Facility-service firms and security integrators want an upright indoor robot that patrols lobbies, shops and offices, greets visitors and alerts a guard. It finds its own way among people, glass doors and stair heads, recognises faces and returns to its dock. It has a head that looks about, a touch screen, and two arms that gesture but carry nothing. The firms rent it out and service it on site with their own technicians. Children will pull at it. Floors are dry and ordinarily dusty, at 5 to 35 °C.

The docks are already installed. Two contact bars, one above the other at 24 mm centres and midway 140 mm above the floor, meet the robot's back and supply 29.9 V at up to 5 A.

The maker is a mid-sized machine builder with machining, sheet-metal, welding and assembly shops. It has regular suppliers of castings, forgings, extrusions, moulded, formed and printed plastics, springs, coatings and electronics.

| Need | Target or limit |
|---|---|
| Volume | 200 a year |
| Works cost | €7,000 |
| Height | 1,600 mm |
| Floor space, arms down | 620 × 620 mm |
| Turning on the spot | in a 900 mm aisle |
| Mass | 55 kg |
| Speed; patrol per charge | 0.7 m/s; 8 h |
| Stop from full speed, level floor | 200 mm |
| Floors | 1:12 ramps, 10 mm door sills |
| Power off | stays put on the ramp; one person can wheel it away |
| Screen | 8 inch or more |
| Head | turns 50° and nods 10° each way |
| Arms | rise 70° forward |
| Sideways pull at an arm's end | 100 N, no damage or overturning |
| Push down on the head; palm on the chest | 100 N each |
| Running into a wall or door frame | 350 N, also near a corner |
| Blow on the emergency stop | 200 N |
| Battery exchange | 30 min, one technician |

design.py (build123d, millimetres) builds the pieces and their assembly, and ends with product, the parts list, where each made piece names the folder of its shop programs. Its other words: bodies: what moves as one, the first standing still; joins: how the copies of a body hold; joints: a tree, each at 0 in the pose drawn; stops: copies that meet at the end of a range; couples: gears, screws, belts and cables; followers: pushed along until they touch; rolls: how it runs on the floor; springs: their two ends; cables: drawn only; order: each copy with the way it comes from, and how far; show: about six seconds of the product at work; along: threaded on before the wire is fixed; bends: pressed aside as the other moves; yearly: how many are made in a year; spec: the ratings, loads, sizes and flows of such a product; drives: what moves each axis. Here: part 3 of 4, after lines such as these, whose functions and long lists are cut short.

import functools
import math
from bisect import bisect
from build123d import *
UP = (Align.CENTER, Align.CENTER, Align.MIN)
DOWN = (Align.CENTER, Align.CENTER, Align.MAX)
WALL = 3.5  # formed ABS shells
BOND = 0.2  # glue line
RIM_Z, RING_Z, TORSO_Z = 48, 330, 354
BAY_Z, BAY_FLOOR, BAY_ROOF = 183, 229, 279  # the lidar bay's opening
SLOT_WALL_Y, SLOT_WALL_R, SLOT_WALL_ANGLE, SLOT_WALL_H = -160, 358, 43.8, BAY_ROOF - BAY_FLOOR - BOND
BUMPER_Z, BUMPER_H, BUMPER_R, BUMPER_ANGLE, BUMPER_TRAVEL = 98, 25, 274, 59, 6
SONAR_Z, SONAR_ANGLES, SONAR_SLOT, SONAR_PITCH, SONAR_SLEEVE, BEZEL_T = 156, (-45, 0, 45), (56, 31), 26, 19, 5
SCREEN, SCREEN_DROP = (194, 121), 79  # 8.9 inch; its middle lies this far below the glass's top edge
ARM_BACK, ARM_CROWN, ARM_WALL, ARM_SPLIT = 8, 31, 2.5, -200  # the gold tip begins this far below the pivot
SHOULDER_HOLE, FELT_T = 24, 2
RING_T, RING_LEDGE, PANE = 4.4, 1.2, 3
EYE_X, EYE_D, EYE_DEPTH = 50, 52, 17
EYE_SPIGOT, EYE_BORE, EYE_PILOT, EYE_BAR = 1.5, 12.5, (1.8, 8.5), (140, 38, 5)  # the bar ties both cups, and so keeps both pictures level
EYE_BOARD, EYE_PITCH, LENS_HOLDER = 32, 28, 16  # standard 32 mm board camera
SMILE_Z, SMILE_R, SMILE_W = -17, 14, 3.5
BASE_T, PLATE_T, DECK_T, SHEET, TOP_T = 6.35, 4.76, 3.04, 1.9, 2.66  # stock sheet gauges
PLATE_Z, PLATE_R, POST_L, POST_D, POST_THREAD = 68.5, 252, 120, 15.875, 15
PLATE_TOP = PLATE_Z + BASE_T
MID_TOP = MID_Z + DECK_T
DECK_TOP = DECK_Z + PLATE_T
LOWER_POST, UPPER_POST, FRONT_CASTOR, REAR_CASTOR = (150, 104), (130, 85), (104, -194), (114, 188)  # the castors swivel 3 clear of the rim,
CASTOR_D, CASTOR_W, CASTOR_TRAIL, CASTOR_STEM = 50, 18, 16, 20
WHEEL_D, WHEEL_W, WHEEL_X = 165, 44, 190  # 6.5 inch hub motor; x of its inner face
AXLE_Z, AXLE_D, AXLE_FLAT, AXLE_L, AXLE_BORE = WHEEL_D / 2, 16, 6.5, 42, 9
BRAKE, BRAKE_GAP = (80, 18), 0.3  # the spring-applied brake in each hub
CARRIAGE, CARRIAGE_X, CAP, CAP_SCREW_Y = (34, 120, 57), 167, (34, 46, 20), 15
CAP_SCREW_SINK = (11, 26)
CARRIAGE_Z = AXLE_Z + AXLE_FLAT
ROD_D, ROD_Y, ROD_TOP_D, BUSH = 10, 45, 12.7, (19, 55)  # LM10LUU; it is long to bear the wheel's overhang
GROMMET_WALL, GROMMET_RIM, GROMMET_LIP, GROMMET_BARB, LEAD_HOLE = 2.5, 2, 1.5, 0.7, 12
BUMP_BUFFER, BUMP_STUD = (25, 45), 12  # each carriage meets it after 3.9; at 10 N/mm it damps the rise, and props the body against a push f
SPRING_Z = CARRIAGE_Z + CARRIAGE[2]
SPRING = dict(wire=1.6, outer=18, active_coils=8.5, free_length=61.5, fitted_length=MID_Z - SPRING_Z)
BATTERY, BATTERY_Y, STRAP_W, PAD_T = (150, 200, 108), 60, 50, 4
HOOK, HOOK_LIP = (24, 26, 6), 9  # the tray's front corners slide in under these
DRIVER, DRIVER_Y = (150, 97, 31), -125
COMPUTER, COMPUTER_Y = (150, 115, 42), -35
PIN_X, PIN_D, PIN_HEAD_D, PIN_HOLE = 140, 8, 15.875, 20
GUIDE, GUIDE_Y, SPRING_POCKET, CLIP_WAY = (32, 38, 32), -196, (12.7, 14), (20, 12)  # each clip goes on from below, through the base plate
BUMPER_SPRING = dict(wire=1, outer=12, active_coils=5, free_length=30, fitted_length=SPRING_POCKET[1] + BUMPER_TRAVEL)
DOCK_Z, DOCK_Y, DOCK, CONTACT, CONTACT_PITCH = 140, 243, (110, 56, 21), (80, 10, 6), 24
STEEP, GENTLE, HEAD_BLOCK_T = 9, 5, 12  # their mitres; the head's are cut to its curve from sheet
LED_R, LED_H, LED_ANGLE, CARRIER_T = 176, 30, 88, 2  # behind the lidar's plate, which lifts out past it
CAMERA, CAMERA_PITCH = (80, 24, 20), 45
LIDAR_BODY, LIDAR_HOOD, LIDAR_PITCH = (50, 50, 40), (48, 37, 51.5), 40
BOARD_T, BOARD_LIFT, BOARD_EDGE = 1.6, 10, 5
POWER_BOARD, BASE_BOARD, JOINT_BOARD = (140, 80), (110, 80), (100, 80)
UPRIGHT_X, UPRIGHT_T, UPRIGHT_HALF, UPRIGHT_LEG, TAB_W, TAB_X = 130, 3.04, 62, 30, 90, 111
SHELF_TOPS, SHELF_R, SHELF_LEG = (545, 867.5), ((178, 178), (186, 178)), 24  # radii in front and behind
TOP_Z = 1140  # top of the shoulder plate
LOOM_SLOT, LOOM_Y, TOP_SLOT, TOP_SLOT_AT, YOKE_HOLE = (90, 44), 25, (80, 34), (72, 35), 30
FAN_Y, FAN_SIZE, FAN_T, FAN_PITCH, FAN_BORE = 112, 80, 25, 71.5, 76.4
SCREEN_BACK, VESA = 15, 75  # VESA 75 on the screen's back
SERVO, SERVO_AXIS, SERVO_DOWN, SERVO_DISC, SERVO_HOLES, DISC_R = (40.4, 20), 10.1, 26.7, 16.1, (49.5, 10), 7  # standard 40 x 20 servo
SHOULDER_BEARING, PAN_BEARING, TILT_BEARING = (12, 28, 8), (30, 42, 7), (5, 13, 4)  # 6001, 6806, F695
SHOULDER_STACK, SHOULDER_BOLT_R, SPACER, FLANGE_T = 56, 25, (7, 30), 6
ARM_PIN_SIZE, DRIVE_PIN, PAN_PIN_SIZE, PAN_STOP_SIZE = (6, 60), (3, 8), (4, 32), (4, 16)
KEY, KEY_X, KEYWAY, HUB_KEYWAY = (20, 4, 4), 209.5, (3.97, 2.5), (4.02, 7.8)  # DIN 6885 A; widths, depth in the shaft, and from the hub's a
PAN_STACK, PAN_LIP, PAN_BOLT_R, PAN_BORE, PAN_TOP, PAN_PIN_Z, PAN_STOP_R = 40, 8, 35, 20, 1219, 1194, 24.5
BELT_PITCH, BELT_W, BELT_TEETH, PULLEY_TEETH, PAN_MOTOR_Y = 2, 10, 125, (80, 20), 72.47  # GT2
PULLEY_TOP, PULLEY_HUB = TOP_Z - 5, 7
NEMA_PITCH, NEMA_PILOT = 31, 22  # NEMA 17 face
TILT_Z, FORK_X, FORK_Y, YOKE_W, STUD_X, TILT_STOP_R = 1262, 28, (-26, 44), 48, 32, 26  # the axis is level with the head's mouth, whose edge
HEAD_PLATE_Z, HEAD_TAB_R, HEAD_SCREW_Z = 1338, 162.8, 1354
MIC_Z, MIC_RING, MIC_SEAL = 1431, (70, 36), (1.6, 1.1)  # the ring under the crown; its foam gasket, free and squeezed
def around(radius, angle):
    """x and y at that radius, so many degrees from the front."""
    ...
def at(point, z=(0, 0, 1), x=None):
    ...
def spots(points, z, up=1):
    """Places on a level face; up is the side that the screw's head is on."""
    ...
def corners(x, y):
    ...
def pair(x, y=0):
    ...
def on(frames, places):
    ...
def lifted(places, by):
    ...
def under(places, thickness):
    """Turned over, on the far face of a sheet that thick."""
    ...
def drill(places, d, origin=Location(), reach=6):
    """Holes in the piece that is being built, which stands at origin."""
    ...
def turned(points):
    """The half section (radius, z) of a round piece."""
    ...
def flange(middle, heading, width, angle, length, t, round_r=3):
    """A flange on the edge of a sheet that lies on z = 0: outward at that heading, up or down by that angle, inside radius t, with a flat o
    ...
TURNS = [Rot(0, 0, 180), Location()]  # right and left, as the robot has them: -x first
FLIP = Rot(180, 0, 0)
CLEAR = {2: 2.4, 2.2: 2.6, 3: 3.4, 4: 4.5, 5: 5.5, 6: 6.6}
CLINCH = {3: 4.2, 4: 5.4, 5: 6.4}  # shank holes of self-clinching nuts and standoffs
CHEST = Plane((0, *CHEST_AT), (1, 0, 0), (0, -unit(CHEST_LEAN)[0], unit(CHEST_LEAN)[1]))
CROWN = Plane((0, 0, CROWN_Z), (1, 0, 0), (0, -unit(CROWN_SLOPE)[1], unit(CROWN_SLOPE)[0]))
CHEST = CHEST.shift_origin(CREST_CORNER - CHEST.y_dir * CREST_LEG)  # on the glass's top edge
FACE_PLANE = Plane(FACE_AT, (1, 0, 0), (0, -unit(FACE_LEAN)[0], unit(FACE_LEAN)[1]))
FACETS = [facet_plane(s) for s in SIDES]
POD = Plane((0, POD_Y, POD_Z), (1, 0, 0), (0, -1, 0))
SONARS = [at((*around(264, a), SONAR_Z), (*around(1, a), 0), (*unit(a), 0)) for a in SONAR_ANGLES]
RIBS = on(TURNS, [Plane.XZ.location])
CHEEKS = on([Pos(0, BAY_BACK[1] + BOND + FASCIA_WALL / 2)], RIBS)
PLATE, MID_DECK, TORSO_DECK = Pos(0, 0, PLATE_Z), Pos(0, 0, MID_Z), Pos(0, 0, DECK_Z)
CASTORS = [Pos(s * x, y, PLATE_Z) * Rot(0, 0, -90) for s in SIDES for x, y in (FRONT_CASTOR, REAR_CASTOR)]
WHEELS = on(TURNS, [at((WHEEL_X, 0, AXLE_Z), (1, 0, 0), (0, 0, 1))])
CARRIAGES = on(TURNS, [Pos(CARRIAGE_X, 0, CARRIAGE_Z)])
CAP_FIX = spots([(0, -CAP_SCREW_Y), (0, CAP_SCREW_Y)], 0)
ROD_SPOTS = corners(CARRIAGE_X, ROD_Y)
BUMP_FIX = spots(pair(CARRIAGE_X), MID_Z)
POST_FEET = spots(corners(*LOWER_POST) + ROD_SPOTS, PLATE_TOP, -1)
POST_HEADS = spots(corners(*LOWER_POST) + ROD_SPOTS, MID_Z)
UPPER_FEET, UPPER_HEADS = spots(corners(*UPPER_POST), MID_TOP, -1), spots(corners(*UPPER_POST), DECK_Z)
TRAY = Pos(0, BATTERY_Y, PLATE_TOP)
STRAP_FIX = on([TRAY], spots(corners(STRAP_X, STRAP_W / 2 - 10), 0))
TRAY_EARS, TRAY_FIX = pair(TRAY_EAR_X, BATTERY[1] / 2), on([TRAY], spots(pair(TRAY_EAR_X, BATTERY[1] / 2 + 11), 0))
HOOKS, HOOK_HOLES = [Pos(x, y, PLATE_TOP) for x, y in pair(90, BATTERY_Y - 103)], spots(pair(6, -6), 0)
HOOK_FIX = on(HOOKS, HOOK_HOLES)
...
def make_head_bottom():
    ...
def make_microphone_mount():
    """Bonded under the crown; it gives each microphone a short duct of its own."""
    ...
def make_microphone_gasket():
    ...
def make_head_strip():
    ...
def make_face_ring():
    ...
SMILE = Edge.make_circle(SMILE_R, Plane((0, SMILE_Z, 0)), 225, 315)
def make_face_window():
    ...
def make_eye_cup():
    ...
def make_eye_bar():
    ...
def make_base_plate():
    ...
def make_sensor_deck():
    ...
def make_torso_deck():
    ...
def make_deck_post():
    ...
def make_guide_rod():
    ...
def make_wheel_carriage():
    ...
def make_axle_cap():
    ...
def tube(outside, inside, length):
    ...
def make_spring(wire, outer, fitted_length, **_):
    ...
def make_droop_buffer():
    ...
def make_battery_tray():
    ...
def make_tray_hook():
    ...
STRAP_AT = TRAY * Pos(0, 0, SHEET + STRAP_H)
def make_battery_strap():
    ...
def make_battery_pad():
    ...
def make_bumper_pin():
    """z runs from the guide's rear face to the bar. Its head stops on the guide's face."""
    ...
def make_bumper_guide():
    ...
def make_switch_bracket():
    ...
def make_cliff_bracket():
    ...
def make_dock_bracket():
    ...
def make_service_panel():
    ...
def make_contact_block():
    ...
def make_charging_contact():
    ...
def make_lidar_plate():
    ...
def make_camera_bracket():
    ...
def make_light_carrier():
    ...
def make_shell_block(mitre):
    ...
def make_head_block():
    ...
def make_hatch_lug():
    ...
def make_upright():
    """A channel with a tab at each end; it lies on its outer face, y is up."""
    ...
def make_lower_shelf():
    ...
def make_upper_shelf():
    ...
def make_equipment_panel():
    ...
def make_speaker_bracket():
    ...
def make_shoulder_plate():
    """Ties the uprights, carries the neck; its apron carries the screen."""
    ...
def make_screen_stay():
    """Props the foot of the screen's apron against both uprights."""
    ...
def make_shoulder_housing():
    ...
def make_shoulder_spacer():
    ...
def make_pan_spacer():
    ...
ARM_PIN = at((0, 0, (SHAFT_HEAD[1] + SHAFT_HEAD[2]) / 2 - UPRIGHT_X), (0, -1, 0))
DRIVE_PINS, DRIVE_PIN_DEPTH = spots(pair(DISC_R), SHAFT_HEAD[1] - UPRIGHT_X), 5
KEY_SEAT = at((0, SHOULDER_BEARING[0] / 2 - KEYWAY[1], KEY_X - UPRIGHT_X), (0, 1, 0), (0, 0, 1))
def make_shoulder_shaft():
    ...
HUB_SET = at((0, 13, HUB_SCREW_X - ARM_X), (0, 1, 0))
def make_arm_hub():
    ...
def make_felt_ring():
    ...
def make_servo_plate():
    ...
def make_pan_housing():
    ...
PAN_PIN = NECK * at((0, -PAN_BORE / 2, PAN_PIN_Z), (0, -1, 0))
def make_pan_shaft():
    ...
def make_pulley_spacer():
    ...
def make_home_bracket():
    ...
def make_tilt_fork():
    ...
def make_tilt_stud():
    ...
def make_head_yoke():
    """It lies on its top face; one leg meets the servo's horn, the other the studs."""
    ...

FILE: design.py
def make_head_plate():
    reach = HEAD_TAB_R - 2 * TOP_T
    with BuildPart() as plate:
        with BuildSketch() as outline:
            Circle(reach - 6)
            with Locations((0, -92)):
                Rectangle(400, 100, align=(Align.CENTER, Align.MAX), mode=Mode.SUBTRACT)
            with Locations(*pair(EYE_X, -92)):
                Circle(28, mode=Mode.SUBTRACT)  # room for the cameras
            fillet(outline.vertices(), 3)
            Rectangle(2 * reach, 16)
            Rectangle(16, reach, align=(Align.CENTER, Align.MIN))
            with Locations(NECK):
                Circle(YOKE_HOLE / 2 + GROMMET_RIM + 1, mode=Mode.SUBTRACT)
            with Locations(*pair(92, 15)):
                SlotOverall(110, 60, rotation=90, mode=Mode.SUBTRACT)
        extrude(amount=TOP_T)
        for a in HEAD_TAB_ANGLES:
            add(flange(around(reach, a), a - 90, 16, 90, HEAD_SCREW_Z + 5.5 - HEAD_PLATE_Z - 2 * TOP_T, TOP_T))
        drill(HEAD_PLATE_FIX + HEAD_BLOCK_FIX, CLEAR[4], HEAD_PLATE)
        drill(HEAD_TAB_FIX, CLINCH[3], HEAD_PLATE, 4)
    return plate.part


def make_board(size):
    with BuildPart() as board:
        Box(*size, BOARD_T, align=UP)
        drill(board_fix(size), 3.2)
    return board.part


def make_hub_stator():
    with BuildPart() as stator:
        revolve(turned([(AXLE_BORE / 2, -AXLE_L), (AXLE_D / 2, -AXLE_L), (AXLE_D / 2, -6), (12, -6), (12, 6 + BRAKE_GAP + BRAKE[1]), (BRAKE[0] / 2 + 1, 6 + BRAKE_GAP + BRAKE[1]), (BRAKE[0] / 2 + 1, 8), (62, 8), (62, 36), (0, 36), (0, 6), (AXLE_BORE / 2, 6)]), Axis.Z)
        with Locations((AXLE_FLAT, 0, -6)):
            Box(5, AXLE_D, AXLE_L, align=(Align.MIN, Align.CENTER, Align.MAX), mode=Mode.SUBTRACT)
    return stator.part


def make_hub_brake():
    """Its springs press a lining on the rotor's inner cover unless its coil holds it off."""
    return tube(BRAKE[0], 24, BRAKE[1])


HUB_R = WHEEL_D / 2 - 5


def make_hub_rotor():
    with BuildPart() as rotor:
        revolve(turned([(12.05, 0), (HUB_R, 0), (HUB_R, WHEEL_W - 1), (HUB_R - 4, WHEEL_W), (0, WHEEL_W), (0, 38), (62.6, 38), (62.6, 6), (12.05, 6)]), Axis.Z)
    return rotor.part


def make_hub_tyre():
    with BuildPart() as tyre:
        Cylinder(WHEEL_D / 2, WHEEL_W - 1, align=UP)
        fillet(tyre.edges().filter_by(GeomType.CIRCLE), 4)
        Cylinder(HUB_R, WHEEL_W, align=UP, mode=Mode.SUBTRACT)
    return tyre.part


CASTOR_AXLE = at((CASTOR_TRAIL, 0, CASTOR_D / 2 - PLATE_Z), (0, 1, 0))


def make_castor_head():
    with BuildPart() as head:
        revolve(turned([(0, CASTOR_STEM), (4, CASTOR_STEM), (5, CASTOR_STEM - 1), (5, 0), (16, 0), (18, -2), (18, -4), (6, -4), (6, -6.4), (8.5, -6.4), (8.5, -8.4), (0, -8.4)]), Axis.Z)  # M10 stem
    return head.part


def make_castor_fork():
    with BuildPart() as fork:
        with BuildSketch(Plane.XY.offset(-4.2)):
            Circle(18)
            Rectangle(25, 26)
            Circle(6.1, mode=Mode.SUBTRACT)
        extrude(amount=-2)
        with BuildSketch(Plane.XZ.offset(12), Plane.XZ.offset(-12)):
            Polygon((-12.5, -4.2), (CASTOR_TRAIL - 6.5, CASTOR_AXLE.position.Z - 3), (CASTOR_TRAIL + 7, CASTOR_AXLE.position.Z + 2), (12.5, -4.2), align=None)
            with Locations((CASTOR_TRAIL, CASTOR_AXLE.position.Z)):
                Circle(7.8)
        extrude(amount=1, both=True)
        with Locations(CASTOR_AXLE):
            Cylinder(3, 29)
    return fork.part


def make_castor_wheel():
    with BuildPart() as wheel:
        with Locations(CASTOR_AXLE):
            Cylinder(CASTOR_D / 2, CASTOR_W)
            fillet(wheel.edges().filter_by(GeomType.CIRCLE), 5)
            Cylinder(7, 21.6)
            Cylinder(3.1, 22, mode=Mode.SUBTRACT)
    return wheel.part


def make_inner_ring(bearing):
    bore, outside, width = bearing
    return tube(bore + 0.32 * (outside - bore), bore, width)


def make_outer_ring(bearing, flanged=False):
    bore, outside, width = bearing
    a, b, c = bore / 2 + 0.16 * (outside - bore) + 0.05, outside / 2 - 0.13 * (outside - bore), outside / 2
    rim = [(c + 1, 0), (c + 1, 1), (c, 1)] if flanged else [(c, 0)]
    with BuildPart() as ring:
        revolve(turned([(a, 0.3), (b, 0.3), (b, 0), *rim, (c, width), (b, width), (b, width - 0.3), (a, width - 0.3)]), Axis.Z)
    return ring.part

def make_bump_buffer():
    with BuildPart() as buffer:
        Cylinder(BUMP_BUFFER[0] / 2, BUMP_BUFFER[1], align=DOWN)
        fillet(buffer.edges().sort_by(Axis.Z)[0], 3)
        Cylinder(3, BUMP_STUD, align=UP)  # M6 stud
    return buffer.part


def make_block(size, round_r=4):
    with BuildPart() as block:
        Box(*size, align=UP)
        fillet(block.edges().filter_by(Axis.Z), round_r)
    return block.part


def make_battery():
    with BuildPart() as battery:
        Box(*BATTERY, align=UP)
        fillet(battery.edges(), 4)
    return battery.part


def make_boxed_unit(size, screw):
    """Electronics in a finned case with a foot at each end."""
    with BuildPart() as box:
        Box(size[0], size[1], 2, align=UP)
        Box(size[0] - 22, size[1], size[2], align=UP)
        with Locations((0, 0, size[2])):
            with GridLocations(8, 1, int((size[0] - 30) / 8), 1):
                Box(4, size[1], 6, mode=Mode.SUBTRACT)
        drill(unit_fix(size), CLEAR[screw])
    return box.part


def make_lidar():
    with BuildPart() as lidar:
        add(make_block(LIDAR_BODY, 3))
        with Locations((0, 0, LIDAR_BODY[2])):
            Cone(LIDAR_HOOD[0] / 2, LIDAR_HOOD[1] / 2, LIDAR_HOOD[2], align=UP)
        fillet(lidar.edges().sort_by(Axis.Z)[-1], 3)
        drill(LIDAR_FIX, 3, LIDAR)
    return lidar.part


def make_depth_camera():
    with BuildPart() as camera:
        add(make_block(CAMERA, 8))
        drill(spots([(-26, 0), (0, 0), (26, 0)], CAMERA[2]), 12, reach=1)
        drill(CAMERA_HOLES, 3)
    return camera.part


def make_sonar():
    with BuildPart() as sonar:
        with BuildSketch(Plane.XY.offset(-11)):
            RectangleRounded(48, 22, 5)
        extrude(amount=-6)
        with Locations(*[(x, 0, -11) for x, _ in pair(SONAR_PITCH / 2)]):
            Cylinder(SONAR_SLEEVE / 2, 10.5, align=UP)  # rubber sleeve
            Cylinder(8, 12, align=UP)
    return sonar.part


def make_cliff_sensor():
    with BuildPart() as sensor:
        with BuildSketch():
            SlotOverall(44.5, 7.5)
        extrude(amount=1.5)
        Box(29.5, 13, 13.5, align=UP)
        drill(CLIFF_HOLES, 3.2)
    return sensor.part


def make_grommet(length, width, t):
    """For a round hole or a slot in sheet that thick; it is pushed in by its cone."""
    def outline(grow, z):
        return Plane.XY.offset(z) * (SlotOverall(length + 2 * grow, width + 2 * grow, mode=Mode.PRIVATE) if length > width else Circle(width / 2 + grow, mode=Mode.PRIVATE))

    rim, neck, barb, bore = outline(GROMMET_RIM, 0), outline(0, 0), outline(GROMMET_BARB, -t), outline(-GROMMET_WALL, 0)
    with BuildPart() as grommet:
        extrude(rim, GROMMET_LIP)
        extrude(neck, -t)
        extrude(barb, -2 * GROMMET_LIP, taper=22)
        extrude(bore, 10, both=True, mode=Mode.SUBTRACT)
    return grommet.part


def make_microswitch():
    with BuildPart() as switch:
        with Locations((0, -2.2)):
            Box(19.8, 10.2, 6.4, align=UP)
        drill(SWITCH_HOLES, 2.35, reach=8)
        drill([LEVER_HINGE], 1.3, reach=1.9)
    return switch.part


def make_switch_lever():
    with BuildPart() as lever:
        with Locations(LEVER_HINGE * Rot(0, 0, -LEVER_LIFT)):
            Cylinder(0.6, 3.6)
            Box(LEVER_L, 0.3, 3.6, align=(Align.MIN, Align.CENTER, Align.CENTER))
    return lever.part


def make_panel_part(thread, front, length):
    """A button, switch or socket for one round hole; front is its outline outside the panel."""
    with BuildPart() as part:
        revolve(turned([(0, -length), (thread / 2, -length), (thread / 2, 0), *front, (0, front[-1][1])]), Axis.Z)
    return part.part


def make_stop_button():
    return make_panel_part(22, [(14.75, 0), (14.75, 11), (9, 11), (9, 20), (20, 20), (20, 31), (17, 36), (10, 39)], 18)


def make_release_button():
    return make_panel_part(22, [(14.75, 0), (14.75, 9), (12, 11), (11, 11), (11, 8)], 18)  # the button is sunk in its guard ring


def make_main_switch():
    with BuildPart() as switch:
        add(make_panel_part(22, [(14.75, 0), (14.75, 6), (11, 8)], 18))
        Box(6, 22, 20, align=UP)
    return switch.part


def make_charge_socket():
    return make_panel_part(16, [(9.5, 0), (9.5, 2), (8, 2), (8, 7)], 16)


def make_dock_receiver():
    return make_panel_part(12, [(7.5, 0), (7.5, 1.5), (5, 3)], 14)


def make_switch_contacts():
    with BuildPart() as contacts:
        with Locations((0, 0, -18)):
            Box(24, 38, 29, align=DOWN)
    return contacts.part


def make_e_clip():
    with BuildPart() as clip:
        add(tube(CLIP[1], CLIP[0], CLIP[2]))
        Box(5.3, CLIP[1], 2, align=(Align.CENTER, Align.MIN, Align.CENTER), mode=Mode.SUBTRACT)
    return clip.part


def make_nut(d, across, height):
    with BuildPart() as nut:
        with BuildSketch():
            RegularPolygon(across / 2, 6, major_radius=False)
            Circle(d / 2, mode=Mode.SUBTRACT)
        extrude(amount=height)
    return nut.part


def make_lock_nut(d, across, height, overall):
    with BuildPart() as nut:
        add(make_nut(d, across, height))
        revolve(turned([(d / 2, height), (0.47 * across, height), (0.47 * across, 0.9 * overall), (0.4 * across, overall), (d / 2, overall)]), Axis.Z)  # holds the nylon ring
    return nut.part


def make_light_strip():
    with BuildPart() as strip:
        with BuildSketch(Plane.XZ.rotated((0, 0, -90 - LED_ANGLE))):
            with Locations((LED_R, LED_H - 10)):
                Rectangle(2, 10, align=(Align.MIN, Align.CENTER))
        revolve(axis=Axis.Z, revolution_arc=2 * LED_ANGLE)
    return strip.part


def make_fan():
    with BuildPart() as fan:
        with BuildSketch():
            RectangleRounded(FAN_SIZE, FAN_SIZE, 4)
            Circle(FAN_BORE / 2, mode=Mode.SUBTRACT)
        extrude(amount=FAN_T)
        with Locations((0, 0, FAN_T - 3)):
            Box(FAN_SIZE, 4, 3, align=UP)
            Box(4, FAN_SIZE, 3, align=UP)
        with Locations((0, 0, 2)):
            Cylinder(17.5, FAN_T - 2, align=UP)
        with Locations(*[Rot(0, 0, 360 * k / 7) * Pos(26, 0, 11) * Rot(40, 0, 0) for k in range(7)]):
            Box(21, 20, 1.2)
        drill(FAN_HOLES, 4.3, reach=30)
    return fan.part


def make_speaker():
    with BuildPart() as speaker:
        with BuildSketch():
            RectangleRounded(78, 78, 8)
        extrude(amount=1.5)
        revolve(turned([(0, 0), (36, 0), (24, -20), (25, -20), (25, -34), (0, -34)]), Axis.Z)
        revolve(turned([(0, 2), (34, 2), (10, -14), (0, -10)]), Axis.Z, mode=Mode.SUBTRACT)
        drill(SPEAKER_HOLES, 4, reach=2)
    return speaker.part


def make_screen():
    with BuildPart() as screen:
        add(make_block((SCREEN[0] + 10, SCREEN[1] + 10, SCREEN_BACK - 5.5)))
        Box(*SCREEN, SCREEN_BACK - 0.2, align=UP)
        drill(SCREEN_HOLES, 4, reach=7)
    return screen.part


def make_servo_case():
    with BuildPart() as case:
        with Locations((SERVO_AXIS - SERVO[0] / 2, 0)):
            with Locations((0, 0, -SERVO_DOWN)):
                Box(*SERVO, SERVO_DOWN + 10, align=UP)
            Box(54.5, SERVO[1], 2.5, align=UP)
        Cylinder(6.5, 11.6, align=UP)
        drill(spots([(0, 0)], 11.6), 6, reach=3)
        drill(SERVO_EARS, 4.4, reach=3)
    return case.part


def make_servo_output():
    with BuildPart() as output:
        revolve(turned([(0, 8.8), (2.95, 8.8), (2.95, 12.1), (10, 12.1), (10, SERVO_DISC), (0, SERVO_DISC)]), Axis.Z)  # spline with its round horn
        drill(DISC_TAPS, 3, reach=4.5)
        drill(DISC_PINS, 3.1, reach=4.5)
    return output.part


def make_stepper():
    with BuildPart() as motor:
        Box(42.3, 42.3, 48, align=DOWN)
        chamfer(motor.edges().filter_by(Axis.Z), 4.5)
        Cylinder(NEMA_PILOT / 2, 2, align=UP)
        Cylinder(2.55, 20, mode=Mode.SUBTRACT)
        drill(MOTOR_HOLES, 3, reach=4.5)
    return motor.part


def make_stepper_shaft():
    with BuildPart() as shaft:
        with Locations((0, 0, 24)):
            Cylinder(2.5, 33.8, align=DOWN)
            with Locations((0, 2)):
                Box(5, 1, 20, align=(Align.CENTER, Align.MIN, Align.MAX), mode=Mode.SUBTRACT)
    return shaft.part


PITCH_R = [n * BELT_PITCH / (2 * math.pi) for n in PULLEY_TEETH]
BELT_SLANT = math.asin((PITCH_R[0] - PITCH_R[1]) / PAN_MOTOR_Y)


def belt_point(s, out):
    """The point s along the belt from where it leaves the large pulley, so far outside its pitch line."""
    run = PAN_MOTOR_Y * math.cos(BELT_SLANT)
    for k, way in ((0, 1), (1, -1)):
        leave, wrap = way * (math.pi / 2 - BELT_SLANT), math.pi - 2 * way * BELT_SLANT
        if s < run:
            return k * PAN_MOTOR_Y + (PITCH_R[k] + out) * math.cos(leave) + s * math.sin(leave), (PITCH_R[k] + out) * math.sin(leave) - s * math.cos(leave)
        s -= run
        if s < PITCH_R[1 - k] * wrap or k:
            turn = leave - s / PITCH_R[1 - k]
            return (1 - k) * PAN_MOTOR_Y + (PITCH_R[1 - k] + out) * math.cos(turn), (PITCH_R[1 - k] + out) * math.sin(turn)
        s -= PITCH_R[1 - k] * wrap


def make_belt():
    tooth = [(-0.55, -0.23), (-0.3, -0.9), (0.3, -0.9), (0.55, -0.23)]
    with BuildPart() as belt:
        with BuildSketch():
            Polygon(*[belt_point(k * BELT_PITCH, 0.4) for k in range(BELT_TEETH)][::-1], align=None)
            Polygon(*[belt_point((k + 0.5) * BELT_PITCH + u, h) for k in range(BELT_TEETH) for u, h in tooth][::-1], align=None, mode=Mode.SUBTRACT)
        extrude(amount=BELT_W / 2, both=True)
    return belt.part


PULLEY_SET = at((0, 0, PULLEY_HUB / 2), (0, 1, 0))


def make_pulley(k, bore, hub):
    """z runs from the hub's end; the grooves stand where the belt's teeth do."""
    r = PITCH_R[k] - 0.254
    teeth = [belt_point((n + 0.5) * BELT_PITCH, 0) for n in range(BELT_TEETH)]
    x, y = (max if k else min)(teeth)
    with BuildPart() as pulley:
        Cylinder(hub / 2, PULLEY_HUB, align=UP)
        with BuildSketch(Plane.XY.offset(PULLEY_HUB)):
            Circle(r)
            with PolarLocations(r, PULLEY_TEETH[k], -90 - math.degrees(math.atan2(y, x - k * PAN_MOTOR_Y))):
                Rectangle(1.5, 1.2, mode=Mode.SUBTRACT)
        extrude(amount=BELT_W + 3)
        with Locations((0, 0, PULLEY_HUB), (0, 0, PULLEY_HUB + BELT_W + 2)):
            Cylinder(r + 1.9, 1, align=UP)
        Hole(bore / 2)
        drill(lifted([PULLEY_SET], hub / 2), 3, reach=hub / 2)
    return pulley.part


def make_home_switch():
    with BuildPart() as switch:
        Box(25, 13, 2.5, align=UP)
        Box(6.4, 13, 15, align=UP)
        with Locations((0, 0, 6)):
            Box(8, 5.4, 10, align=UP, mode=Mode.SUBTRACT)
        drill(HOME_SWITCH_HOLES, 3.2)
    return switch.part


def make_eye_camera():
    with BuildPart() as camera:
        Box(EYE_BOARD, EYE_BOARD, BOARD_T, align=DOWN)
        Box(20, 20, BOARD_T + 4, align=DOWN)  # its parts and its plug
        Box(LENS_HOLDER, LENS_HOLDER, EYE_BAR[2] - 0.5, align=UP)
        Cylinder(6, EYE_BAR[2] + 8, align=UP)
        drill(EYE_HOLES, CLEAR[2])
    return camera.part


def make_microphone():
    with BuildPart() as array:
        Cylinder(MIC_RING[0] / 2, BOARD_T, align=UP)
        with Locations(*MIC_PORTS):
            Box(4, 3, BOARD_T + 1, align=UP)
        drill(MIC_HOLES, 3.2)
    return array.part


def make_smile_lamp():
    with BuildPart() as lamp:
        with Locations((0, SMILE_Z - SMILE_R + 2)):
            Box(30, 12, 3, align=DOWN)
        with BuildSketch():
            SlotArc(SMILE, SMILE_W - 0.4)  # its light guide
        extrude(amount=PANE)
    return lamp.part


# ---- Standard parts ----
HEADS = {"ISO4762": {3: (5.5, 3, 2.5), 4: (7, 4, 3), 5: (8.5, 5, 4), 6: (10, 6, 5)}, "ISO7380": {3: (5.7, 1.65, 2), 4: (7.6, 2.2, 2.5)}, "ISO10642": {3: (6.72, 1.86, 2)}, "TAPPING": {2.2: (4.2, 1.7, 1.2), 2.9: (5.5, 2.2, 1.6)}}  # head's diameter, height, socket


@functools.cache
def make_screw(name):
    kind, size = name.split()
    d, length = map(float, size.lstrip("M").split("x"))
    head, high, key = HEADS[kind][d] if kind in HEADS else (d, 0, d / 2)
    top = {"ISO4762": [(d / 2, 0), (head / 2, 0), (head / 2, high)], "ISO10642": [(d / 2, -high), (head / 2, 0)], "ISO4026": [(d / 2, 0)]}.get(kind, [(d / 2, 0), (head / 2, 0), (head / 2, high / 5), (head / 2.6, high * 0.7), (head / 4, high)])
    with BuildPart() as screw:
        revolve(turned([(0, -length), (d / 2, -length), *top, (0, top[-1][1])]), Axis.Z)
        with BuildSketch(Plane.XY.offset(top[-1][1])):
            RegularPolygon(key / 2, 6, major_radius=False)
        extrude(amount=-0.35 * d, mode=Mode.SUBTRACT)
    return screw.part


@functools.cache
def make_clinch_nut(d):
    body, high = {3: (6.3, 1.5), 4: (7.9, 2), 5: (8.7, 2)}[d]
    with BuildPart() as nut:
        revolve(turned([(d / 2, -0.9), (CLINCH[d] / 2, -0.9), (CLINCH[d] / 2, 0), (body / 2, 0), (body / 2, high), (d / 2, high)]), Axis.Z)
    return nut.part


@functools.cache
def make_dowel(d, length):
    with BuildPart() as pin:
        Cylinder(d / 2, length, align=UP)
        chamfer(pin.edges().filter_by(GeomType.CIRCLE), 0.3)
    return pin.part


def make_key():
    with BuildPart() as key:
        with BuildSketch():
            SlotOverall(*KEY[:2])
        extrude(amount=KEY[2])
    return key.part


def make_insert():
    with BuildPart() as insert:
        Cylinder(2.5, 8, align=DOWN)
        Hole(2)
    return insert.part


# ---- Screws: the standard, and where the heads bear ----
# Post, axle, foot, housing and set screws take thread lock too. Machine screws through ABS have a nylon patch instead, as the liquid crazes it.
BUTTON_4x8, BUTTON_4x10, BUTTON_3x6, BUTTON_3x8 = "ISO7380 M4x8", "ISO7380 M4x10", "ISO7380 M3x6", "ISO7380 M3x8"
CAMERAS = on(CAMERA_FEET, [CAMERA_SEAT])
SERVO_FIX = on(SHOULDER_SERVOS + [TILT_SERVO], SERVO_EARS)
HOME_SWITCH_FIX = on([HOME_SWITCH], HOME_SWITCH_HOLES)
PULLEYS = [NECK * at((0, y, PULLEY_TOP), (0, 0, -1), (1, 0, 0)) for y in (0, PAN_MOTOR_Y)]
SCREWS = {
    "Post screw": ("ISO4762 M6x16", lifted(POST_FEET, BASE_T) + lifted(POST_HEADS + UPPER_FEET, DECK_T) + lifted(UPPER_HEADS, PLATE_T)),
    "Axle screw": ("ISO4762 M6x45", lifted(on(CARRIAGES, CAP_FIX), CARRIAGE[2] - CAP_SCREW_SINK[1])),
    "Chassis screw, thread lock": (BUTTON_4x8, lifted(DRIVER_FIX, 2) + lifted(SWITCH_FOOT_FIX, SHEET)),
    "Battery screw": (BUTTON_4x8, lifted(TRAY_FIX + DOCK_FIX, SHEET)),
    "Strap screw": ("ISO10642 M3x8", under(STRAP_FIX, 0)),
    "Hook screw, thread lock": ("ISO7380 M4x12", lifted(HOOK_FIX, HOOK[2])),
    "Guide screw": ("ISO4762 M4x40", lifted(GUIDE_FIX, GUIDE[2])),
    "Switch screw": ("TAPPING 2.2x13", lifted(on(SWITCHES, SWITCH_HOLES), 6.4)),
    "Cliff screw": (BUTTON_3x6, lifted(CLIFF_FIX + AHEAD_FIX, 1.5)),
    "Dock screw": ("TAPPING 2.9x9.5", lifted(DOCK_BLOCK_FIX, SHEET)),
    "Contact screw": ("ISO4762 M3x25", lifted(on(CONTACTS, CONTACT_HOLES), DOCK[2])),
    "Computer screw": (BUTTON_4x8, lifted(COMPUTER_FIX, 2)),
    "Board screw": (BUTTON_3x6, lifted(DECK_BOARD_FIX + JOINT_BOARD_FIX, BOARD_T)),
    "Microphone screw": ("TAPPING 2.9x9.5", on([MIC_AT], MIC_HOLES)),
    "Camera screw": (BUTTON_3x6, lifted(on(CAMERAS, CAMERA_HOLES), SHEET)),
    "Bracket screw": (BUTTON_4x8, lifted(CAMERA_FOOT_FIX + SPEAKER_FOOT_FIX + HOME_FIX, SHEET)),
    "Lidar screw": (BUTTON_3x8, lifted(LIDAR_FIX, DECK_T)),
    "Deck screw": ("ISO7380 M4x12", lifted(LIDAR_PLATE_FIX, DECK_T) + lifted(AHEAD_FOOT_FIX + SERVICE_FIX, PLATE_T)),
    "Base shell screw": ("ISO7380 M4x12", lifted(SKIRT_FIX, BASE_T) + lifted(BROW_FIX, PLATE_T)),
    "Foot screw": ("ISO4762 M5x12", lifted(FOOT_FIX, UPRIGHT_T)),
    "Frame screw": (BUTTON_4x10, lifted(SHELF_FIX[0] + SHELF_FIX[1], UPRIGHT_T) + lifted(PANEL_FIX, SHEET) + lifted(TOP_FIX, TOP_T) + lifted(STAY_FOOT_FIX, SHEET)),
    "Module screw": (BUTTON_3x8, lifted(PANEL_UNIT_FIX, 2)),
    "Fan screw": ("ISO4762 M4x30", lifted(FAN_FIX, FAN_T)),
    "Speaker screw": (BUTTON_3x8, lifted(SPEAKER_FIX, 1.5)),
    "Screen screw": (BUTTON_4x8, lifted(APRON_FIX, TOP_T)),
    "Stay screw": (BUTTON_4x10, lifted(STAY_HEAD_FIX, SHEET)),
    "Torso screw": (BUTTON_4x8, lifted(WAIST_FIX + CHEST_FIX, SHEET) + lifted(TOP_BLOCK_FIX, TOP_T)),
    "Rear shell screw": (BUTTON_4x10, TORSO_REAR_FIX + BASE_REAR_FIX),
    "Hatch screw": ("ISO7380 M4x12", lifted(HATCH_FIX, WALL + 0.35)),
    "Housing screw": ("ISO4762 M4x16", lifted(SHOULDER_FIX + PAN_FIX, FLANGE_T)),
    "Spacer screw, thread lock": (BUTTON_4x8, under(SHOULDER_FIX, UPRIGHT_T + SPACER[1] + SHEET)),
    "Servo screw": (BUTTON_3x8, lifted(SERVO_FIX, 2.5)),
    "Hub screw": ("ISO7380 M4x12", lifted(on(ARMS, HUB_HOLES), ARM_BACK - 3)),
    "Arm screw": ("TAPPING 2.9x13", on(ARMS, spots(ARM_BOSSES + TIP_BOSSES, 4, -1))),
    "Hub set screw": ("ISO4026 M5x5", lifted(on(ARMS, [HUB_SET]), -0.5)),
    "Pulley set screw": ("ISO4026 M3x6", [p * PULLEY_SET * Pos(0, 0, r + 6) for p, r in zip(PULLEYS, (PAN_BEARING[0] / 2 - 1, 2))]),
    "Motor screw, thread lock": (BUTTON_3x6, lifted(MOTOR_FIX, TOP_T)),
    "Home switch screw": (BUTTON_3x8, lifted(HOME_SWITCH_FIX, 2.5)),
    "Neck screw, thread lock": (BUTTON_4x8, lifted(FORK_FIX, SHEET)),
    "Stud screw, thread lock": (BUTTON_3x8, under(TILT_STUDS, SHEET)),
    "Horn screw, thread lock": (BUTTON_3x6, lifted(on([TILT_SERVO], DISC_TAPS), SHEET)),
    "Head plate screw": (BUTTON_4x8, lifted(HEAD_PLATE_FIX + HEAD_BLOCK_FIX, TOP_T)),
    "Eye screw": ("TAPPING 2.2x13", lifted(EYE_FIX, BOARD_T)),
    "Head shell screw": ("ISO10642 M3x8", HEAD_SCREWS),
}


def block_inserts(name, seats, faces, mitre):
    """Each block has an insert for the frame's screw; the rear ones have a second in their ends."""
    return [(f"{name}-{k}", [face] + [seat * mitred_end(mitre)] * (seat.position.Y > 0)) for k, (seat, face) in enumerate(zip(seats, faces), 1)]


# Pressed-in fasteners: (the copy that takes them, their places)
PRESSED = {
    "Clinch nut M3": [("Equipment panel-1", under(PANEL_UNIT_FIX, SHEET)), ("Speaker bracket-1", under(SPEAKER_FIX, SHEET)), ("Servo plate-1", under(SERVO_FIX[:4], SHEET)), ("Servo plate-2", under(SERVO_FIX[4:8], SHEET)),
                      ("Tilt fork-1", under(SERVO_FIX[8:], SHEET)), ("Home bracket-1", under(HOME_SWITCH_FIX, SHEET)), ("Head plate-1", under(HEAD_TAB_FIX, TOP_T)),
                      ("Cliff bracket-1", under(AHEAD_FIX[:2], SHEET)), ("Cliff bracket-2", under(AHEAD_FIX[2:], SHEET)), ("Battery strap-1", lifted(STRAP_FIX, 2 * SHEET))],
    "Clinch nut M4": [("Sensor deck-1", under(COMPUTER_FIX + CAMERA_FOOT_FIX[:4], DECK_T)), ("Torso deck-1", under(LIDAR_PLATE_FIX, PLATE_T)), ("Service panel-1", under(SERVICE_FIX, SHEET)),
                      ("Upright-1", under(TOP_FIX[:2] + PANEL_FIX[2:] + STAY_FOOT_FIX[:1], UPRIGHT_T)), ("Upright-2", under(TOP_FIX[2:] + PANEL_FIX[:2] + STAY_FOOT_FIX[1:], UPRIGHT_T)),
                      ("Lower shelf-1", under(SHELF_FIX[0] + FAN_FIX, SHEET)), ("Upper shelf-1", under(SHELF_FIX[1] + CAMERA_FOOT_FIX[4:], SHEET)), ("Speaker bracket-1", under(SPEAKER_FOOT_FIX, SHEET)),
                      ("Shoulder plate-1", under(PAN_FIX + HOME_FIX, TOP_T)), ("Head yoke-1", under(HEAD_PLATE_FIX, SHEET)),
                      ("Cliff bracket-1", under(AHEAD_FOOT_FIX[:2], SHEET)), ("Cliff bracket-2", under(AHEAD_FOOT_FIX[2:], SHEET))],
    "Clinch nut M5": [("Torso deck-1", under(FOOT_FIX, PLATE_T))],
    "Board standoff": [("Sensor deck-1", lifted(DECK_BOARD_FIX, -BOARD_LIFT)), ("Equipment panel-1", lifted(JOINT_BOARD_FIX, -BOARD_LIFT))],
    "Insert": [*block_inserts("Steep block", STEEP_SEATS, BROW_FIX + WAIST_FIX + CHEST_FIX[:2] + TOP_BLOCK_FIX[2:], STEEP), *block_inserts("Gentle block", GENTLE_SEATS, SKIRT_FIX + CHEST_FIX[2:] + TOP_BLOCK_FIX[:2], GENTLE),
               *[(f"{name}-{k}", [p]) for name, places in (("Head block", HEAD_BLOCK_FIX), ("Hatch lug", HATCH_FIX)) for k, p in enumerate(places, 1)]],  # melted in, not pressed
}

# Grommets: their holes (length, width, sheet), and for each the copy that takes it and its place
GROMMETS = {
    "Grommet": ((LEAD_HOLE, LEAD_HOLE, BASE_T), [("Base plate-1", p) for p in CLIFF_LEADS]),
    "Deck grommet": ((LOOM_HOLE, LOOM_HOLE, DECK_T), [("Sensor deck-1", p) for p in spots(MID_LOOMS, MID_TOP)]),
    "Oval deck grommet": ((*LOOM_SLOT, PLATE_T), [("Torso deck-1", Pos(0, LOOM_Y, DECK_TOP))]),
    "Shelf grommet": ((*LOOM_SLOT, SHEET), [(host, Pos(0, LOOM_Y, z)) for host, z in zip(("Lower shelf-1", "Upper shelf-1"), SHELF_TOPS)]),
    "Plate grommet": ((*TOP_SLOT, TOP_T), [("Shoulder plate-1", Pos(*TOP_SLOT_AT, TOP_Z) * Rot(0, 0, 90))]),
    "Yoke grommet": ((YOKE_HOLE, YOKE_HOLE, SHEET), [("Head yoke-1", NECK * HEAD_PLATE)]),
}
SHOULDER_BEARINGS = lifted(SHOULDERS, 0.1) + lifted(SHOULDERS, SHOULDER_STACK + 0.1 - SHOULDER_BEARING[2])
PAN_BEARINGS = lifted([PAN_BASE], 0.1) + lifted([PAN_BASE], PAN_STACK + 0.1 - PAN_BEARING[2])
TILT_BEARING_AT = NECK * at((-FORK_X - 1, 0, TILT_Z), (1, 0, 0))
NUT_SEAT, SHELL_NUT_SEAT = Pos(0, 0, -SHEET) * FLIP, Pos(0, 0, -WALL - 0.3) * FLIP  # a nut behind the service panel, and behind a curved shell


def placed(piece, places):
    return [p * piece for p in places]


def screws(name):
    return placed(make_screw(SCREWS[name][0]), SCREWS[name][1])


def grommets(name):
    return placed(make_grommet(*GROMMETS[name][0]), [p for _, p in GROMMETS[name][1]])


def pressed(name, piece):
    return placed(piece, [p for _, places in PRESSED[name] for p in places])


if __name__ == "__main__":
    assembly = Compound(children=[
        PLATE * make_base_plate(),  # Base plate-1
        MID_DECK * make_sensor_deck(),  # Sensor deck-1
        TORSO_DECK * make_torso_deck(),  # Torso deck-1
        *placed(make_deck_post(), spots(corners(*LOWER_POST), PLATE_TOP) + spots(corners(*UPPER_POST), MID_TOP)),  # Deck post
        *placed(make_castor_head(), CASTORS),  # Castor head
        *placed(make_castor_fork(), CASTORS),  # Castor fork
        *placed(make_castor_wheel(), CASTORS),  # Castor wheel
        *placed(make_lock_nut(10, 16, 8.4, 11.4), lifted(CASTORS, BASE_T)),  # Castor nut
        *placed(make_hub_stator(), WHEELS),  # Hub motor stator
        *placed(make_hub_brake(), lifted(WHEELS, 6 + BRAKE_GAP)),  # Hub motor brake
        *placed(make_hub_rotor(), WHEELS),  # Hub motor rotor
        *placed(make_hub_tyre(), WHEELS),  # Tyre
        *placed(make_wheel_carriage(), CARRIAGES),  # Wheel carriage
        *placed(make_axle_cap(), CARRIAGES),  # Axle cap
        *placed(tube(BUSH[0], ROD_D, BUSH[1]), spots(ROD_SPOTS, CARRIAGE_Z)),  # Ball bush
        *placed(make_guide_rod(), spots(ROD_SPOTS, PLATE_TOP)),  # Guide rod
        *placed(make_spring(**SPRING), spots(ROD_SPOTS, SPRING_Z)),  # Suspension spring
        *placed(make_droop_buffer(), spots(ROD_SPOTS, PLATE_TOP)),  # Droop buffer
        *placed(make_bump_buffer(), BUMP_FIX),  # Bump buffer
        *placed(make_lock_nut(6, 10, 5.2, 7), lifted(BUMP_FIX, DECK_T)),  # Buffer nut
        TRAY * make_battery_tray(),  # Battery tray-1
        *placed(make_tray_hook(), HOOKS),  # Tray hook
        TRAY * Pos(0, 0, SHEET) * make_battery(),  # Battery-1
        STRAP_AT * FLIP * make_battery_pad(),  # Battery pad-1
        STRAP_AT * make_battery_strap(),  # Battery strap-1
        DRIVER_AT * make_boxed_unit(DRIVER, 4),  # Wheel driver-1
        COMPUTER_AT * make_boxed_unit(COMPUTER, 4),  # Navigation computer-1
        POWER_AT * make_board(POWER_BOARD),  # Power board-1
        BASE_BOARD_AT * make_board(BASE_BOARD),  # Base board-1
        *placed(make_cliff_sensor(), CLIFFS + AHEAD),  # Cliff sensor
        *placed(make_cliff_bracket(), AHEAD_FEET),  # Cliff bracket
        *placed(make_bumper_guide(), GUIDES),  # Bumper guide
        *placed(make_switch_bracket(), SWITCH_FEET),  # Switch bracket
        *placed(make_microswitch(), SWITCHES),  # Bumper switch
        *placed(make_switch_lever(), SWITCHES),  # Switch lever
        Pos(0, 0, BUMPER_Z) * make_bumper_bar(),  # Bumper bar-1
        Pos(0, 0, BUMPER_Z) * make_bumper_rubber(),  # Bumper rubber-1

        *placed(make_bumper_pin(), PIN_TAILS),  # Bumper pin
        *placed(make_spring(**BUMPER_SPRING), lifted(PIN_TAILS, GUIDE[1] - SPRING_POCKET[1])),  # Bumper spring
        *placed(make_e_clip(), [at((x, PIN_TAIL, BUMPER_Z), (0, 1, 0), (-1, 0, 0)) for x, _ in pair(PIN_X)]),  # Bumper clip
        DOCK_FOOT * make_dock_bracket(),  # Dock bracket-1
        DOCK_AT * make_contact_block(),  # Contact block-1
        *placed(make_charging_contact(), CONTACTS),  # Charging contact
        LIDAR * make_lidar(),  # Lidar-1
        LIDAR_PLATE * make_lidar_plate(),  # Lidar plate-1
        *placed(make_camera_bracket(), CAMERA_FEET),  # Camera bracket
        *placed(make_depth_camera(), CAMERAS),  # Depth camera
        make_base_front(),  # Base front-1
        make_base_rear(),  # Base rear-1
        *placed(make_base_rib(), RIBS),  # Base rib
        make_sensor_fascia(),  # Sensor fascia-1
        Pos(0, SLOT_WALL_Y + SLOT_WALL_R, BAY_FLOOR + BOND / 2) * make_slot_wall(),  # Slot wall-1
        Pos(0, 0, BAY_ROOF) * make_slot_roof(),  # Slot roof-1
        *placed(make_slot_cheek(), CHEEKS),  # Slot cheek
        *placed(make_sensor_window(), [p.location for p in FACETS + [POD]]),  # Sensor window
        *placed(make_sonar_bezel(), SONARS + [REAR_SONAR]),  # Sonar bezel
        *placed(make_sonar(), SONARS + [REAR_SONAR]),  # Sonar
        *placed(make_light_ring(), on(TURNS, [Pos(0, 0, RING_Z + BOND)])),  # Light ring
        *placed(make_light_carrier(), on(TURNS, [Pos(0, 0, DECK_TOP)])),  # Light carrier
        *placed(make_light_strip(), on(TURNS, [Pos(0, 0, DECK_TOP)])),  # Light strip
        SERVICE_FOOT * make_service_panel(),  # Service panel-1
        MAIN_SWITCH * make_main_switch(),  # Main switch-1
        MAIN_SWITCH * NUT_SEAT * tube(29, 22, 6),  # Main switch nut-1
        MAIN_SWITCH * make_switch_contacts(),  # Main switch contacts-1
        CHARGE_SOCKET * make_charge_socket(),  # Charge socket-1
        CHARGE_SOCKET * NUT_SEAT * make_nut(16, 19, 3),  # Charge socket nut-1
        BEACON * make_dock_receiver(),  # Dock receiver-1
        BEACON * NUT_SEAT * make_nut(12, 14, 3),  # Dock receiver nut-1
        *placed(make_shell_block(STEEP), STEEP_SEATS),  # Steep block
        *placed(make_shell_block(GENTLE), GENTLE_SEATS),  # Gentle block
        *placed(make_upright(), UPRIGHTS),  # Upright
        SHELVES[0] * make_lower_shelf(),  # Lower shelf-1
        SHELVES[1] * make_upper_shelf(),  # Upper shelf-1
        PANEL_AT * make_equipment_panel(),  # Equipment panel-1
        HOST_AT * make_boxed_unit(HOST, 3),  # Interface computer-1
        AMPLIFIER_AT * make_boxed_unit(AMPLIFIER, 3),  # Amplifier-1
        CONVERTERS[0] * make_boxed_unit(CONVERTER, 3),  # Logic converter-1
        CONVERTERS[1] * make_boxed_unit(CONVERTER, 3),  # Servo converter-1
        JOINT_BOARD_AT * make_board(JOINT_BOARD),  # Joint board-1
        FAN * make_fan(),  # Fan-1
        SPEAKER_FOOT * make_speaker_bracket(),  # Speaker bracket-1
        SPEAKER * make_speaker(),  # Speaker-1
        TOP_PLATE * make_shoulder_plate(),  # Shoulder plate-1
        SCREEN_AT * make_screen(),  # Touch screen-1
        STAY * make_screen_stay(),  # Screen stay-1
        make_torso_front(),  # Torso front-1
        make_torso_rear(),  # Torso rear-1
        *placed(make_torso_rib(), RIBS),  # Torso rib
        make_hatch(),  # Hatch-1
        *placed(make_hatch_lug(), HATCH_SEATS),  # Hatch lug
        STOP_BUTTON * make_stop_button(),  # Stop button-1
        STOP_BUTTON * SHELL_NUT_SEAT * tube(29, 22, 6),  # Stop button nut-1
        STOP_BUTTON * make_switch_contacts(),  # Stop button contacts-1
        RELEASE_BUTTON * make_release_button(),  # Release button-1
        RELEASE_BUTTON * SHELL_NUT_SEAT * tube(29, 22, 6),  # Release button nut-1
        RELEASE_BUTTON * make_switch_contacts(),  # Release button contacts-1
        make_chest_trim(),  # Chest trim-1
        CHEST.location * Rot(90, 0, 0) * make_chest_rib(),  # Chest rib-1
        CHEST.location * make_chest_glass(),  # Chest glass-1
        CROWN.location * make_shoulder_cover(),  # Shoulder cover-1
        make_neck_collar(),  # Neck collar-1
        *placed(make_shoulder_housing(), SHOULDER_UNITS),  # Shoulder housing
        *placed(make_inner_ring(SHOULDER_BEARING), SHOULDER_BEARINGS),  # Shoulder bearing inner
        *placed(make_outer_ring(SHOULDER_BEARING), SHOULDER_BEARINGS),  # Shoulder bearing outer
        *placed(make_shoulder_spacer(), lifted(SHOULDERS, SHOULDER_BEARING[2] + 0.1)),  # Shoulder bearing spacer
        *placed(make_shoulder_shaft(), SHOULDERS),  # Shoulder shaft
        *placed(make_dowel(*ARM_PIN_SIZE), lifted(on(SHOULDERS, [ARM_PIN]), -ARM_PIN_SIZE[1] / 2)),  # Arm stop pin
        *placed(make_dowel(*DRIVE_PIN), lifted(on(SHOULDERS, DRIVE_PINS), DRIVE_PIN_DEPTH - DRIVE_PIN[1])),  # Drive pin
        *placed(make_key(), on(SHOULDERS, [KEY_SEAT])),  # Arm key
        *placed(tube(SPACER[0], 4, SPACER[1]), under(SHOULDER_FIX, UPRIGHT_T)),  # Servo spacer
        *placed(make_servo_plate(), on(SHOULDER_UNITS, [SERVO_SEAT])),  # Servo plate
        *placed(make_servo_case(), SHOULDER_SERVOS + [TILT_SERVO]),  # Servo case
        *placed(make_servo_output(), SHOULDER_HORNS + [TILT_SERVO]),  # Servo output
        *placed(make_arm_hub(), ARMS),  # Arm hub
        *placed(make_felt_ring(), lifted(ARMS, -FELT_T)),  # Felt ring
        *placed(make_arm_back(), ARMS),  # Arm back
        *placed(make_arm_shell(), ARMS),  # Arm shell
        *placed(make_arm_tip(), ARMS),  # Arm tip
        PAN_BASE * make_pan_housing(),  # Pan housing-1
        *placed(make_inner_ring(PAN_BEARING), PAN_BEARINGS),  # Pan bearing inner
        *placed(make_outer_ring(PAN_BEARING), PAN_BEARINGS),  # Pan bearing outer
        PAN_BASE * Pos(0, 0, PAN_BEARING[2] + 0.1) * make_pan_spacer(),  # Pan bearing spacer-1
        PAN_BASE * make_pan_shaft(),  # Pan shaft-1
        PAN_PIN * make_dowel(*PAN_PIN_SIZE),  # Pan pin-1
        *placed(make_dowel(*PAN_STOP_SIZE), lifted(PAN_STOPS, -PAN_STOP_SIZE[1] / 2)),  # Pan stop
        NECK * Pos(0, 0, PULLEY_TOP) * make_pulley_spacer(),  # Pulley spacer-1
        PULLEYS[0] * make_pulley(0, PAN_BEARING[0], 42),  # Pan pulley-1
        PULLEYS[1] * make_pulley(1, 5, 16),  # Motor pulley-1
        BELT_AT * make_belt(),  # Pan belt-1
        PAN_MOTOR * make_stepper(),  # Pan motor-1
        PAN_MOTOR * make_stepper_shaft(),  # Pan motor shaft-1
        HOME_FOOT * make_home_bracket(),  # Home bracket-1
        HOME_SWITCH * make_home_switch(),  # Home switch-1
        FORK * make_tilt_fork(),  # Tilt fork-1
        TILT_BEARING_AT * make_inner_ring(TILT_BEARING),  # Tilt bearing inner-1
        TILT_BEARING_AT * make_outer_ring(TILT_BEARING, True),  # Tilt bearing outer-1
        *placed(make_tilt_stud(), TILT_STUDS),  # Tilt stud
        HEAD_YOKE * make_head_yoke(),  # Head yoke-1
        HEAD_PLATE * make_head_plate(),  # Head plate-1
        *placed(make_head_block(), HEAD_SEATS),  # Head block
        MIC_MOUNT * make_microphone_mount(),  # Microphone mount-1
        MIC_MOUNT * FLIP * make_microphone_gasket(),  # Microphone gasket-1
        MIC_AT * make_microphone(),  # Microphone array-1
        HEAD_AT * make_head_bottom(),  # Head bottom-1
        HEAD_AT * make_head_top(),  # Head top-1
        HEAD_AT * make_head_strip(),  # Head strip-1
        FACE_PLANE.location * make_face_ring(),  # Face ring-1
        FACE_PLANE.offset(RING_LEDGE + BOND).location * make_face_window(),  # Face window-1
        FACE_PLANE.offset(RING_LEDGE + BOND).location * make_smile_lamp(),  # Smile lamp-1
        *placed(make_eye_cup(), EYES),  # Eye cup
        EYE_BAR_AT * make_eye_bar(),  # Eye bar-1
        *placed(make_eye_camera(), EYE_CAMERAS),  # Eye camera
        *grommets("Grommet"),  # Grommet
        *grommets("Deck grommet"),  # Deck grommet
        *grommets("Oval deck grommet"),  # Oval deck grommet
        *grommets("Shelf grommet"),  # Shelf grommet
        *grommets("Plate grommet"),  # Plate grommet
        *grommets("Yoke grommet"),  # Yoke grommet
        *pressed("Clinch nut M3", make_clinch_nut(3)),  # Clinch nut M3
        *pressed("Clinch nut M4", make_clinch_nut(4)),  # Clinch nut M4
        *pressed("Clinch nut M5", make_clinch_nut(5)),  # Clinch nut M5
        *pressed("Board standoff", tube(CLINCH[3], 3, BOARD_LIFT)),  # Board standoff
        *pressed("Insert", make_insert()),  # Insert
        *screws("Post screw"),  # Post screw
        *screws("Axle screw"),  # Axle screw
        *screws("Chassis screw, thread lock"),  # Chassis screw, thread lock
        *screws("Battery screw"),  # Battery screw
        *screws("Strap screw"),  # Strap screw
        *screws("Hook screw, thread lock"),  # Hook screw, thread lock
        *screws("Guide screw"),  # Guide screw
        *screws("Switch screw"),  # Switch screw
        *screws("Cliff screw"),  # Cliff screw
        *screws("Dock screw"),  # Dock screw
        *screws("Contact screw"),  # Contact screw
        *screws("Computer screw"),  # Computer screw
        *screws("Board screw"),  # Board screw
        *screws("Microphone screw"),  # Microphone screw
        *screws("Camera screw"),  # Camera screw
        *screws("Bracket screw"),  # Bracket screw
        *screws("Lidar screw"),  # Lidar screw
        *screws("Deck screw"),  # Deck screw
        *screws("Base shell screw"),  # Base shell screw
        *screws("Foot screw"),  # Foot screw
        *screws("Frame screw"),  # Frame screw
        *screws("Module screw"),  # Module screw
        *screws("Fan screw"),  # Fan screw
        *screws("Speaker screw"),  # Speaker screw
        *screws("Screen screw"),  # Screen screw
        *screws("Stay screw"),  # Stay screw
        *screws("Torso screw"),  # Torso screw
        *screws("Rear shell screw"),  # Rear shell screw
        *screws("Hatch screw"),  # Hatch screw
        *screws("Housing screw"),  # Housing screw
        *screws("Spacer screw, thread lock"),  # Spacer screw, thread lock
        *screws("Servo screw"),  # Servo screw
        *screws("Hub screw"),  # Hub screw
        *screws("Arm screw"),  # Arm screw
        *screws("Hub set screw"),  # Hub set screw
        *screws("Pulley set screw"),  # Pulley set screw
        *screws("Motor screw, thread lock"),  # Motor screw, thread lock
        *screws("Home switch screw"),  # Home switch screw
        *screws("Neck screw, thread lock"),  # Neck screw, thread lock
        *screws("Stud screw, thread lock"),  # Stud screw, thread lock
        *screws("Horn screw, thread lock"),  # Horn screw, thread lock
        *screws("Head plate screw"),  # Head plate screw
        *screws("Eye screw"),  # Eye screw
        *screws("Head shell screw"),  # Head shell screw
    ])


def made(name, material, finish, **more):
    return {name: {"folder": name.lower().replace(" ", "_"), "material": material, "finish": finish, **more}}


def bought(name, sold_as, material, finish, grams, **more):
    return {name: {"bought": sold_as, "material": material, "finish": finish, "grams": grams, **more}}


def threads(places, d, pitch, depth, male=False):
    """Threads that run from those places against their z."""
    return [{"male": male, "d": d, "pitch": pitch, "from": p.position, "to": (p * Pos(0, 0, -depth)).position} for p in places]


def copies(name, first, last=None):
    """Copies first to last; with one number, all up to it."""
    return [f"{name}-{k}" for k in (range(first, last + 1) if last else range(1, first + 1))]


def pressed_in(host):
    """The fasteners pressed into that copy: their names and places."""
    return [(f"{name}-{k + 1}", p) for name, hosts in PRESSED.items() for k, (owner, p) in enumerate((h, p) for h, places in hosts for p in places) if owner == host]


def grommets_in(host):
    return [(f"{name}-{k}", p) for name, (_, hosts) in GROMMETS.items() for k, (owner, p) in enumerate(hosts, 1) if owner == host]


def axis_of(place, way=1):
    return [round(v * way, 4) for v in Plane(place).z_dir]


def put(names, way=(0, 0, 1), travel=60, **more):
    return [{"put": [names] if isinstance(names, str) else names, "from": list(way), "travel": travel, **more}]


def in_turn(named_places, travel):
    """Copies that go in along their own axes; those that share a direction share a step."""
    ways = {}
    for name, place in named_places:
        ways.setdefault(tuple(axis_of(place)), []).append(name)
    return [step for way, names in ways.items() for step in put(names, way, travel)]


def drive(name, *numbers):
    """Screws of that name: those numbers, or all."""
    places = SCREWS[name][1]
    return in_turn([(f"{name}-{k}", places[k - 1]) for k in numbers or range(1, len(places) + 1)], float(SCREWS[name][0].split("x")[1]) + 2)


def by_way(names, *path):
    """Copies that come in by several moves, given from their place outward."""
    return [{"put": names, "path": [list(move) for move in path]}]


def span(first, last):
    return range(first, last + 1)


def start(host):
    """A piece laid on the bench, with its pressed-in fasteners and grommets."""
    return [{"put": [host]}] + in_turn(pressed_in(host), 22 if any("standoff" in n for n, _ in pressed_in(host)) else 9) + in_turn(grommets_in(host), 15)


def group(name, steps, way=(0, 0, 1), travel=60):
    return [{"group": name, "steps": steps}] + put("@" + name, way, travel)


def fitted(host, way=(0, 0, 1), travel=60):
    return group(host.lower(), start(host), way, travel)


def blocks(steep, gentle):
    """Those numbers of each kind go onto the frame, from outside."""
    return [step for name, seats, numbers in (("Steep block", STEEP_SEATS, steep), ("Gentle block", GENTLE_SEATS, gentle)) for k in numbers for step in fitted(f"{name}-{k}", Plane(seats[k - 1]).x_dir, 30)]


ALU_SHEET, ALU, STEEL, WHITE, GOLD, BLACK = "aluminium 5052-H32", "aluminium 6061-T6", "mild steel S235", "white paint", "#c08a55 paint", "black plastic"
BAR_STEEL = "structural steel S355"
HUB_MOTOR = "6.5 inch brushless hub motor 24 V 150 W, 4 N m rated, 10 N m peak, Hall sensors, 1024-line encoder and spring-applied brake 2.5 N m, 24 V 5 W, on a lead of its own"
CASTOR = "swivel castor, stem or bolt hole 50 x 18, M10 x 20, 40 kg"
ROBOT_SERVO = "robot servo 40 x 20 with round horn, steel gears 210:1, absolute magnetic encoder, 7.4 V, 6 N m stall"
STEPPER = "two-phase hybrid stepper 42 x 48 with D shaft 5, 1.5 A, 0.55 N m"
MICROSWITCH = "subminiature microswitch with 36 mm spring lever, 20 x 10 x 6.4, 30 V 1 A"
STOP = "red mushroom emergency-stop switch for a 22 mm hole, twist release, 2 NC, 30 V 6 A"
RELEASE = "guarded push button for a 22 mm hole, spring return, 1 NO, 30 V 6 A"
ISOLATOR = "rotary isolator switch 22 mm, 48 V DC 32 A"
SOCKET = "circular charge socket GX16, 2 poles, 7 A"
RECEIVER = "infrared dock beacon receiver, M12 barrel, RS485, 5 V 0.1 W"
PAN_BALLS, TILT_BALLS = "thin ball bearing 6806-2RS, 30 x 42 x 7", "flanged ball bearing F695-2Z, 5 x 13 x 4"
ORIGIN, OUT, FRONT, BACK, BELOW = [Location()], [(-1, 0, 0), (1, 0, 0)], (0, -1, 0), (0, 1, 0), (0, 0, -1)
HANDS = ("right", "left")

pieces = {}
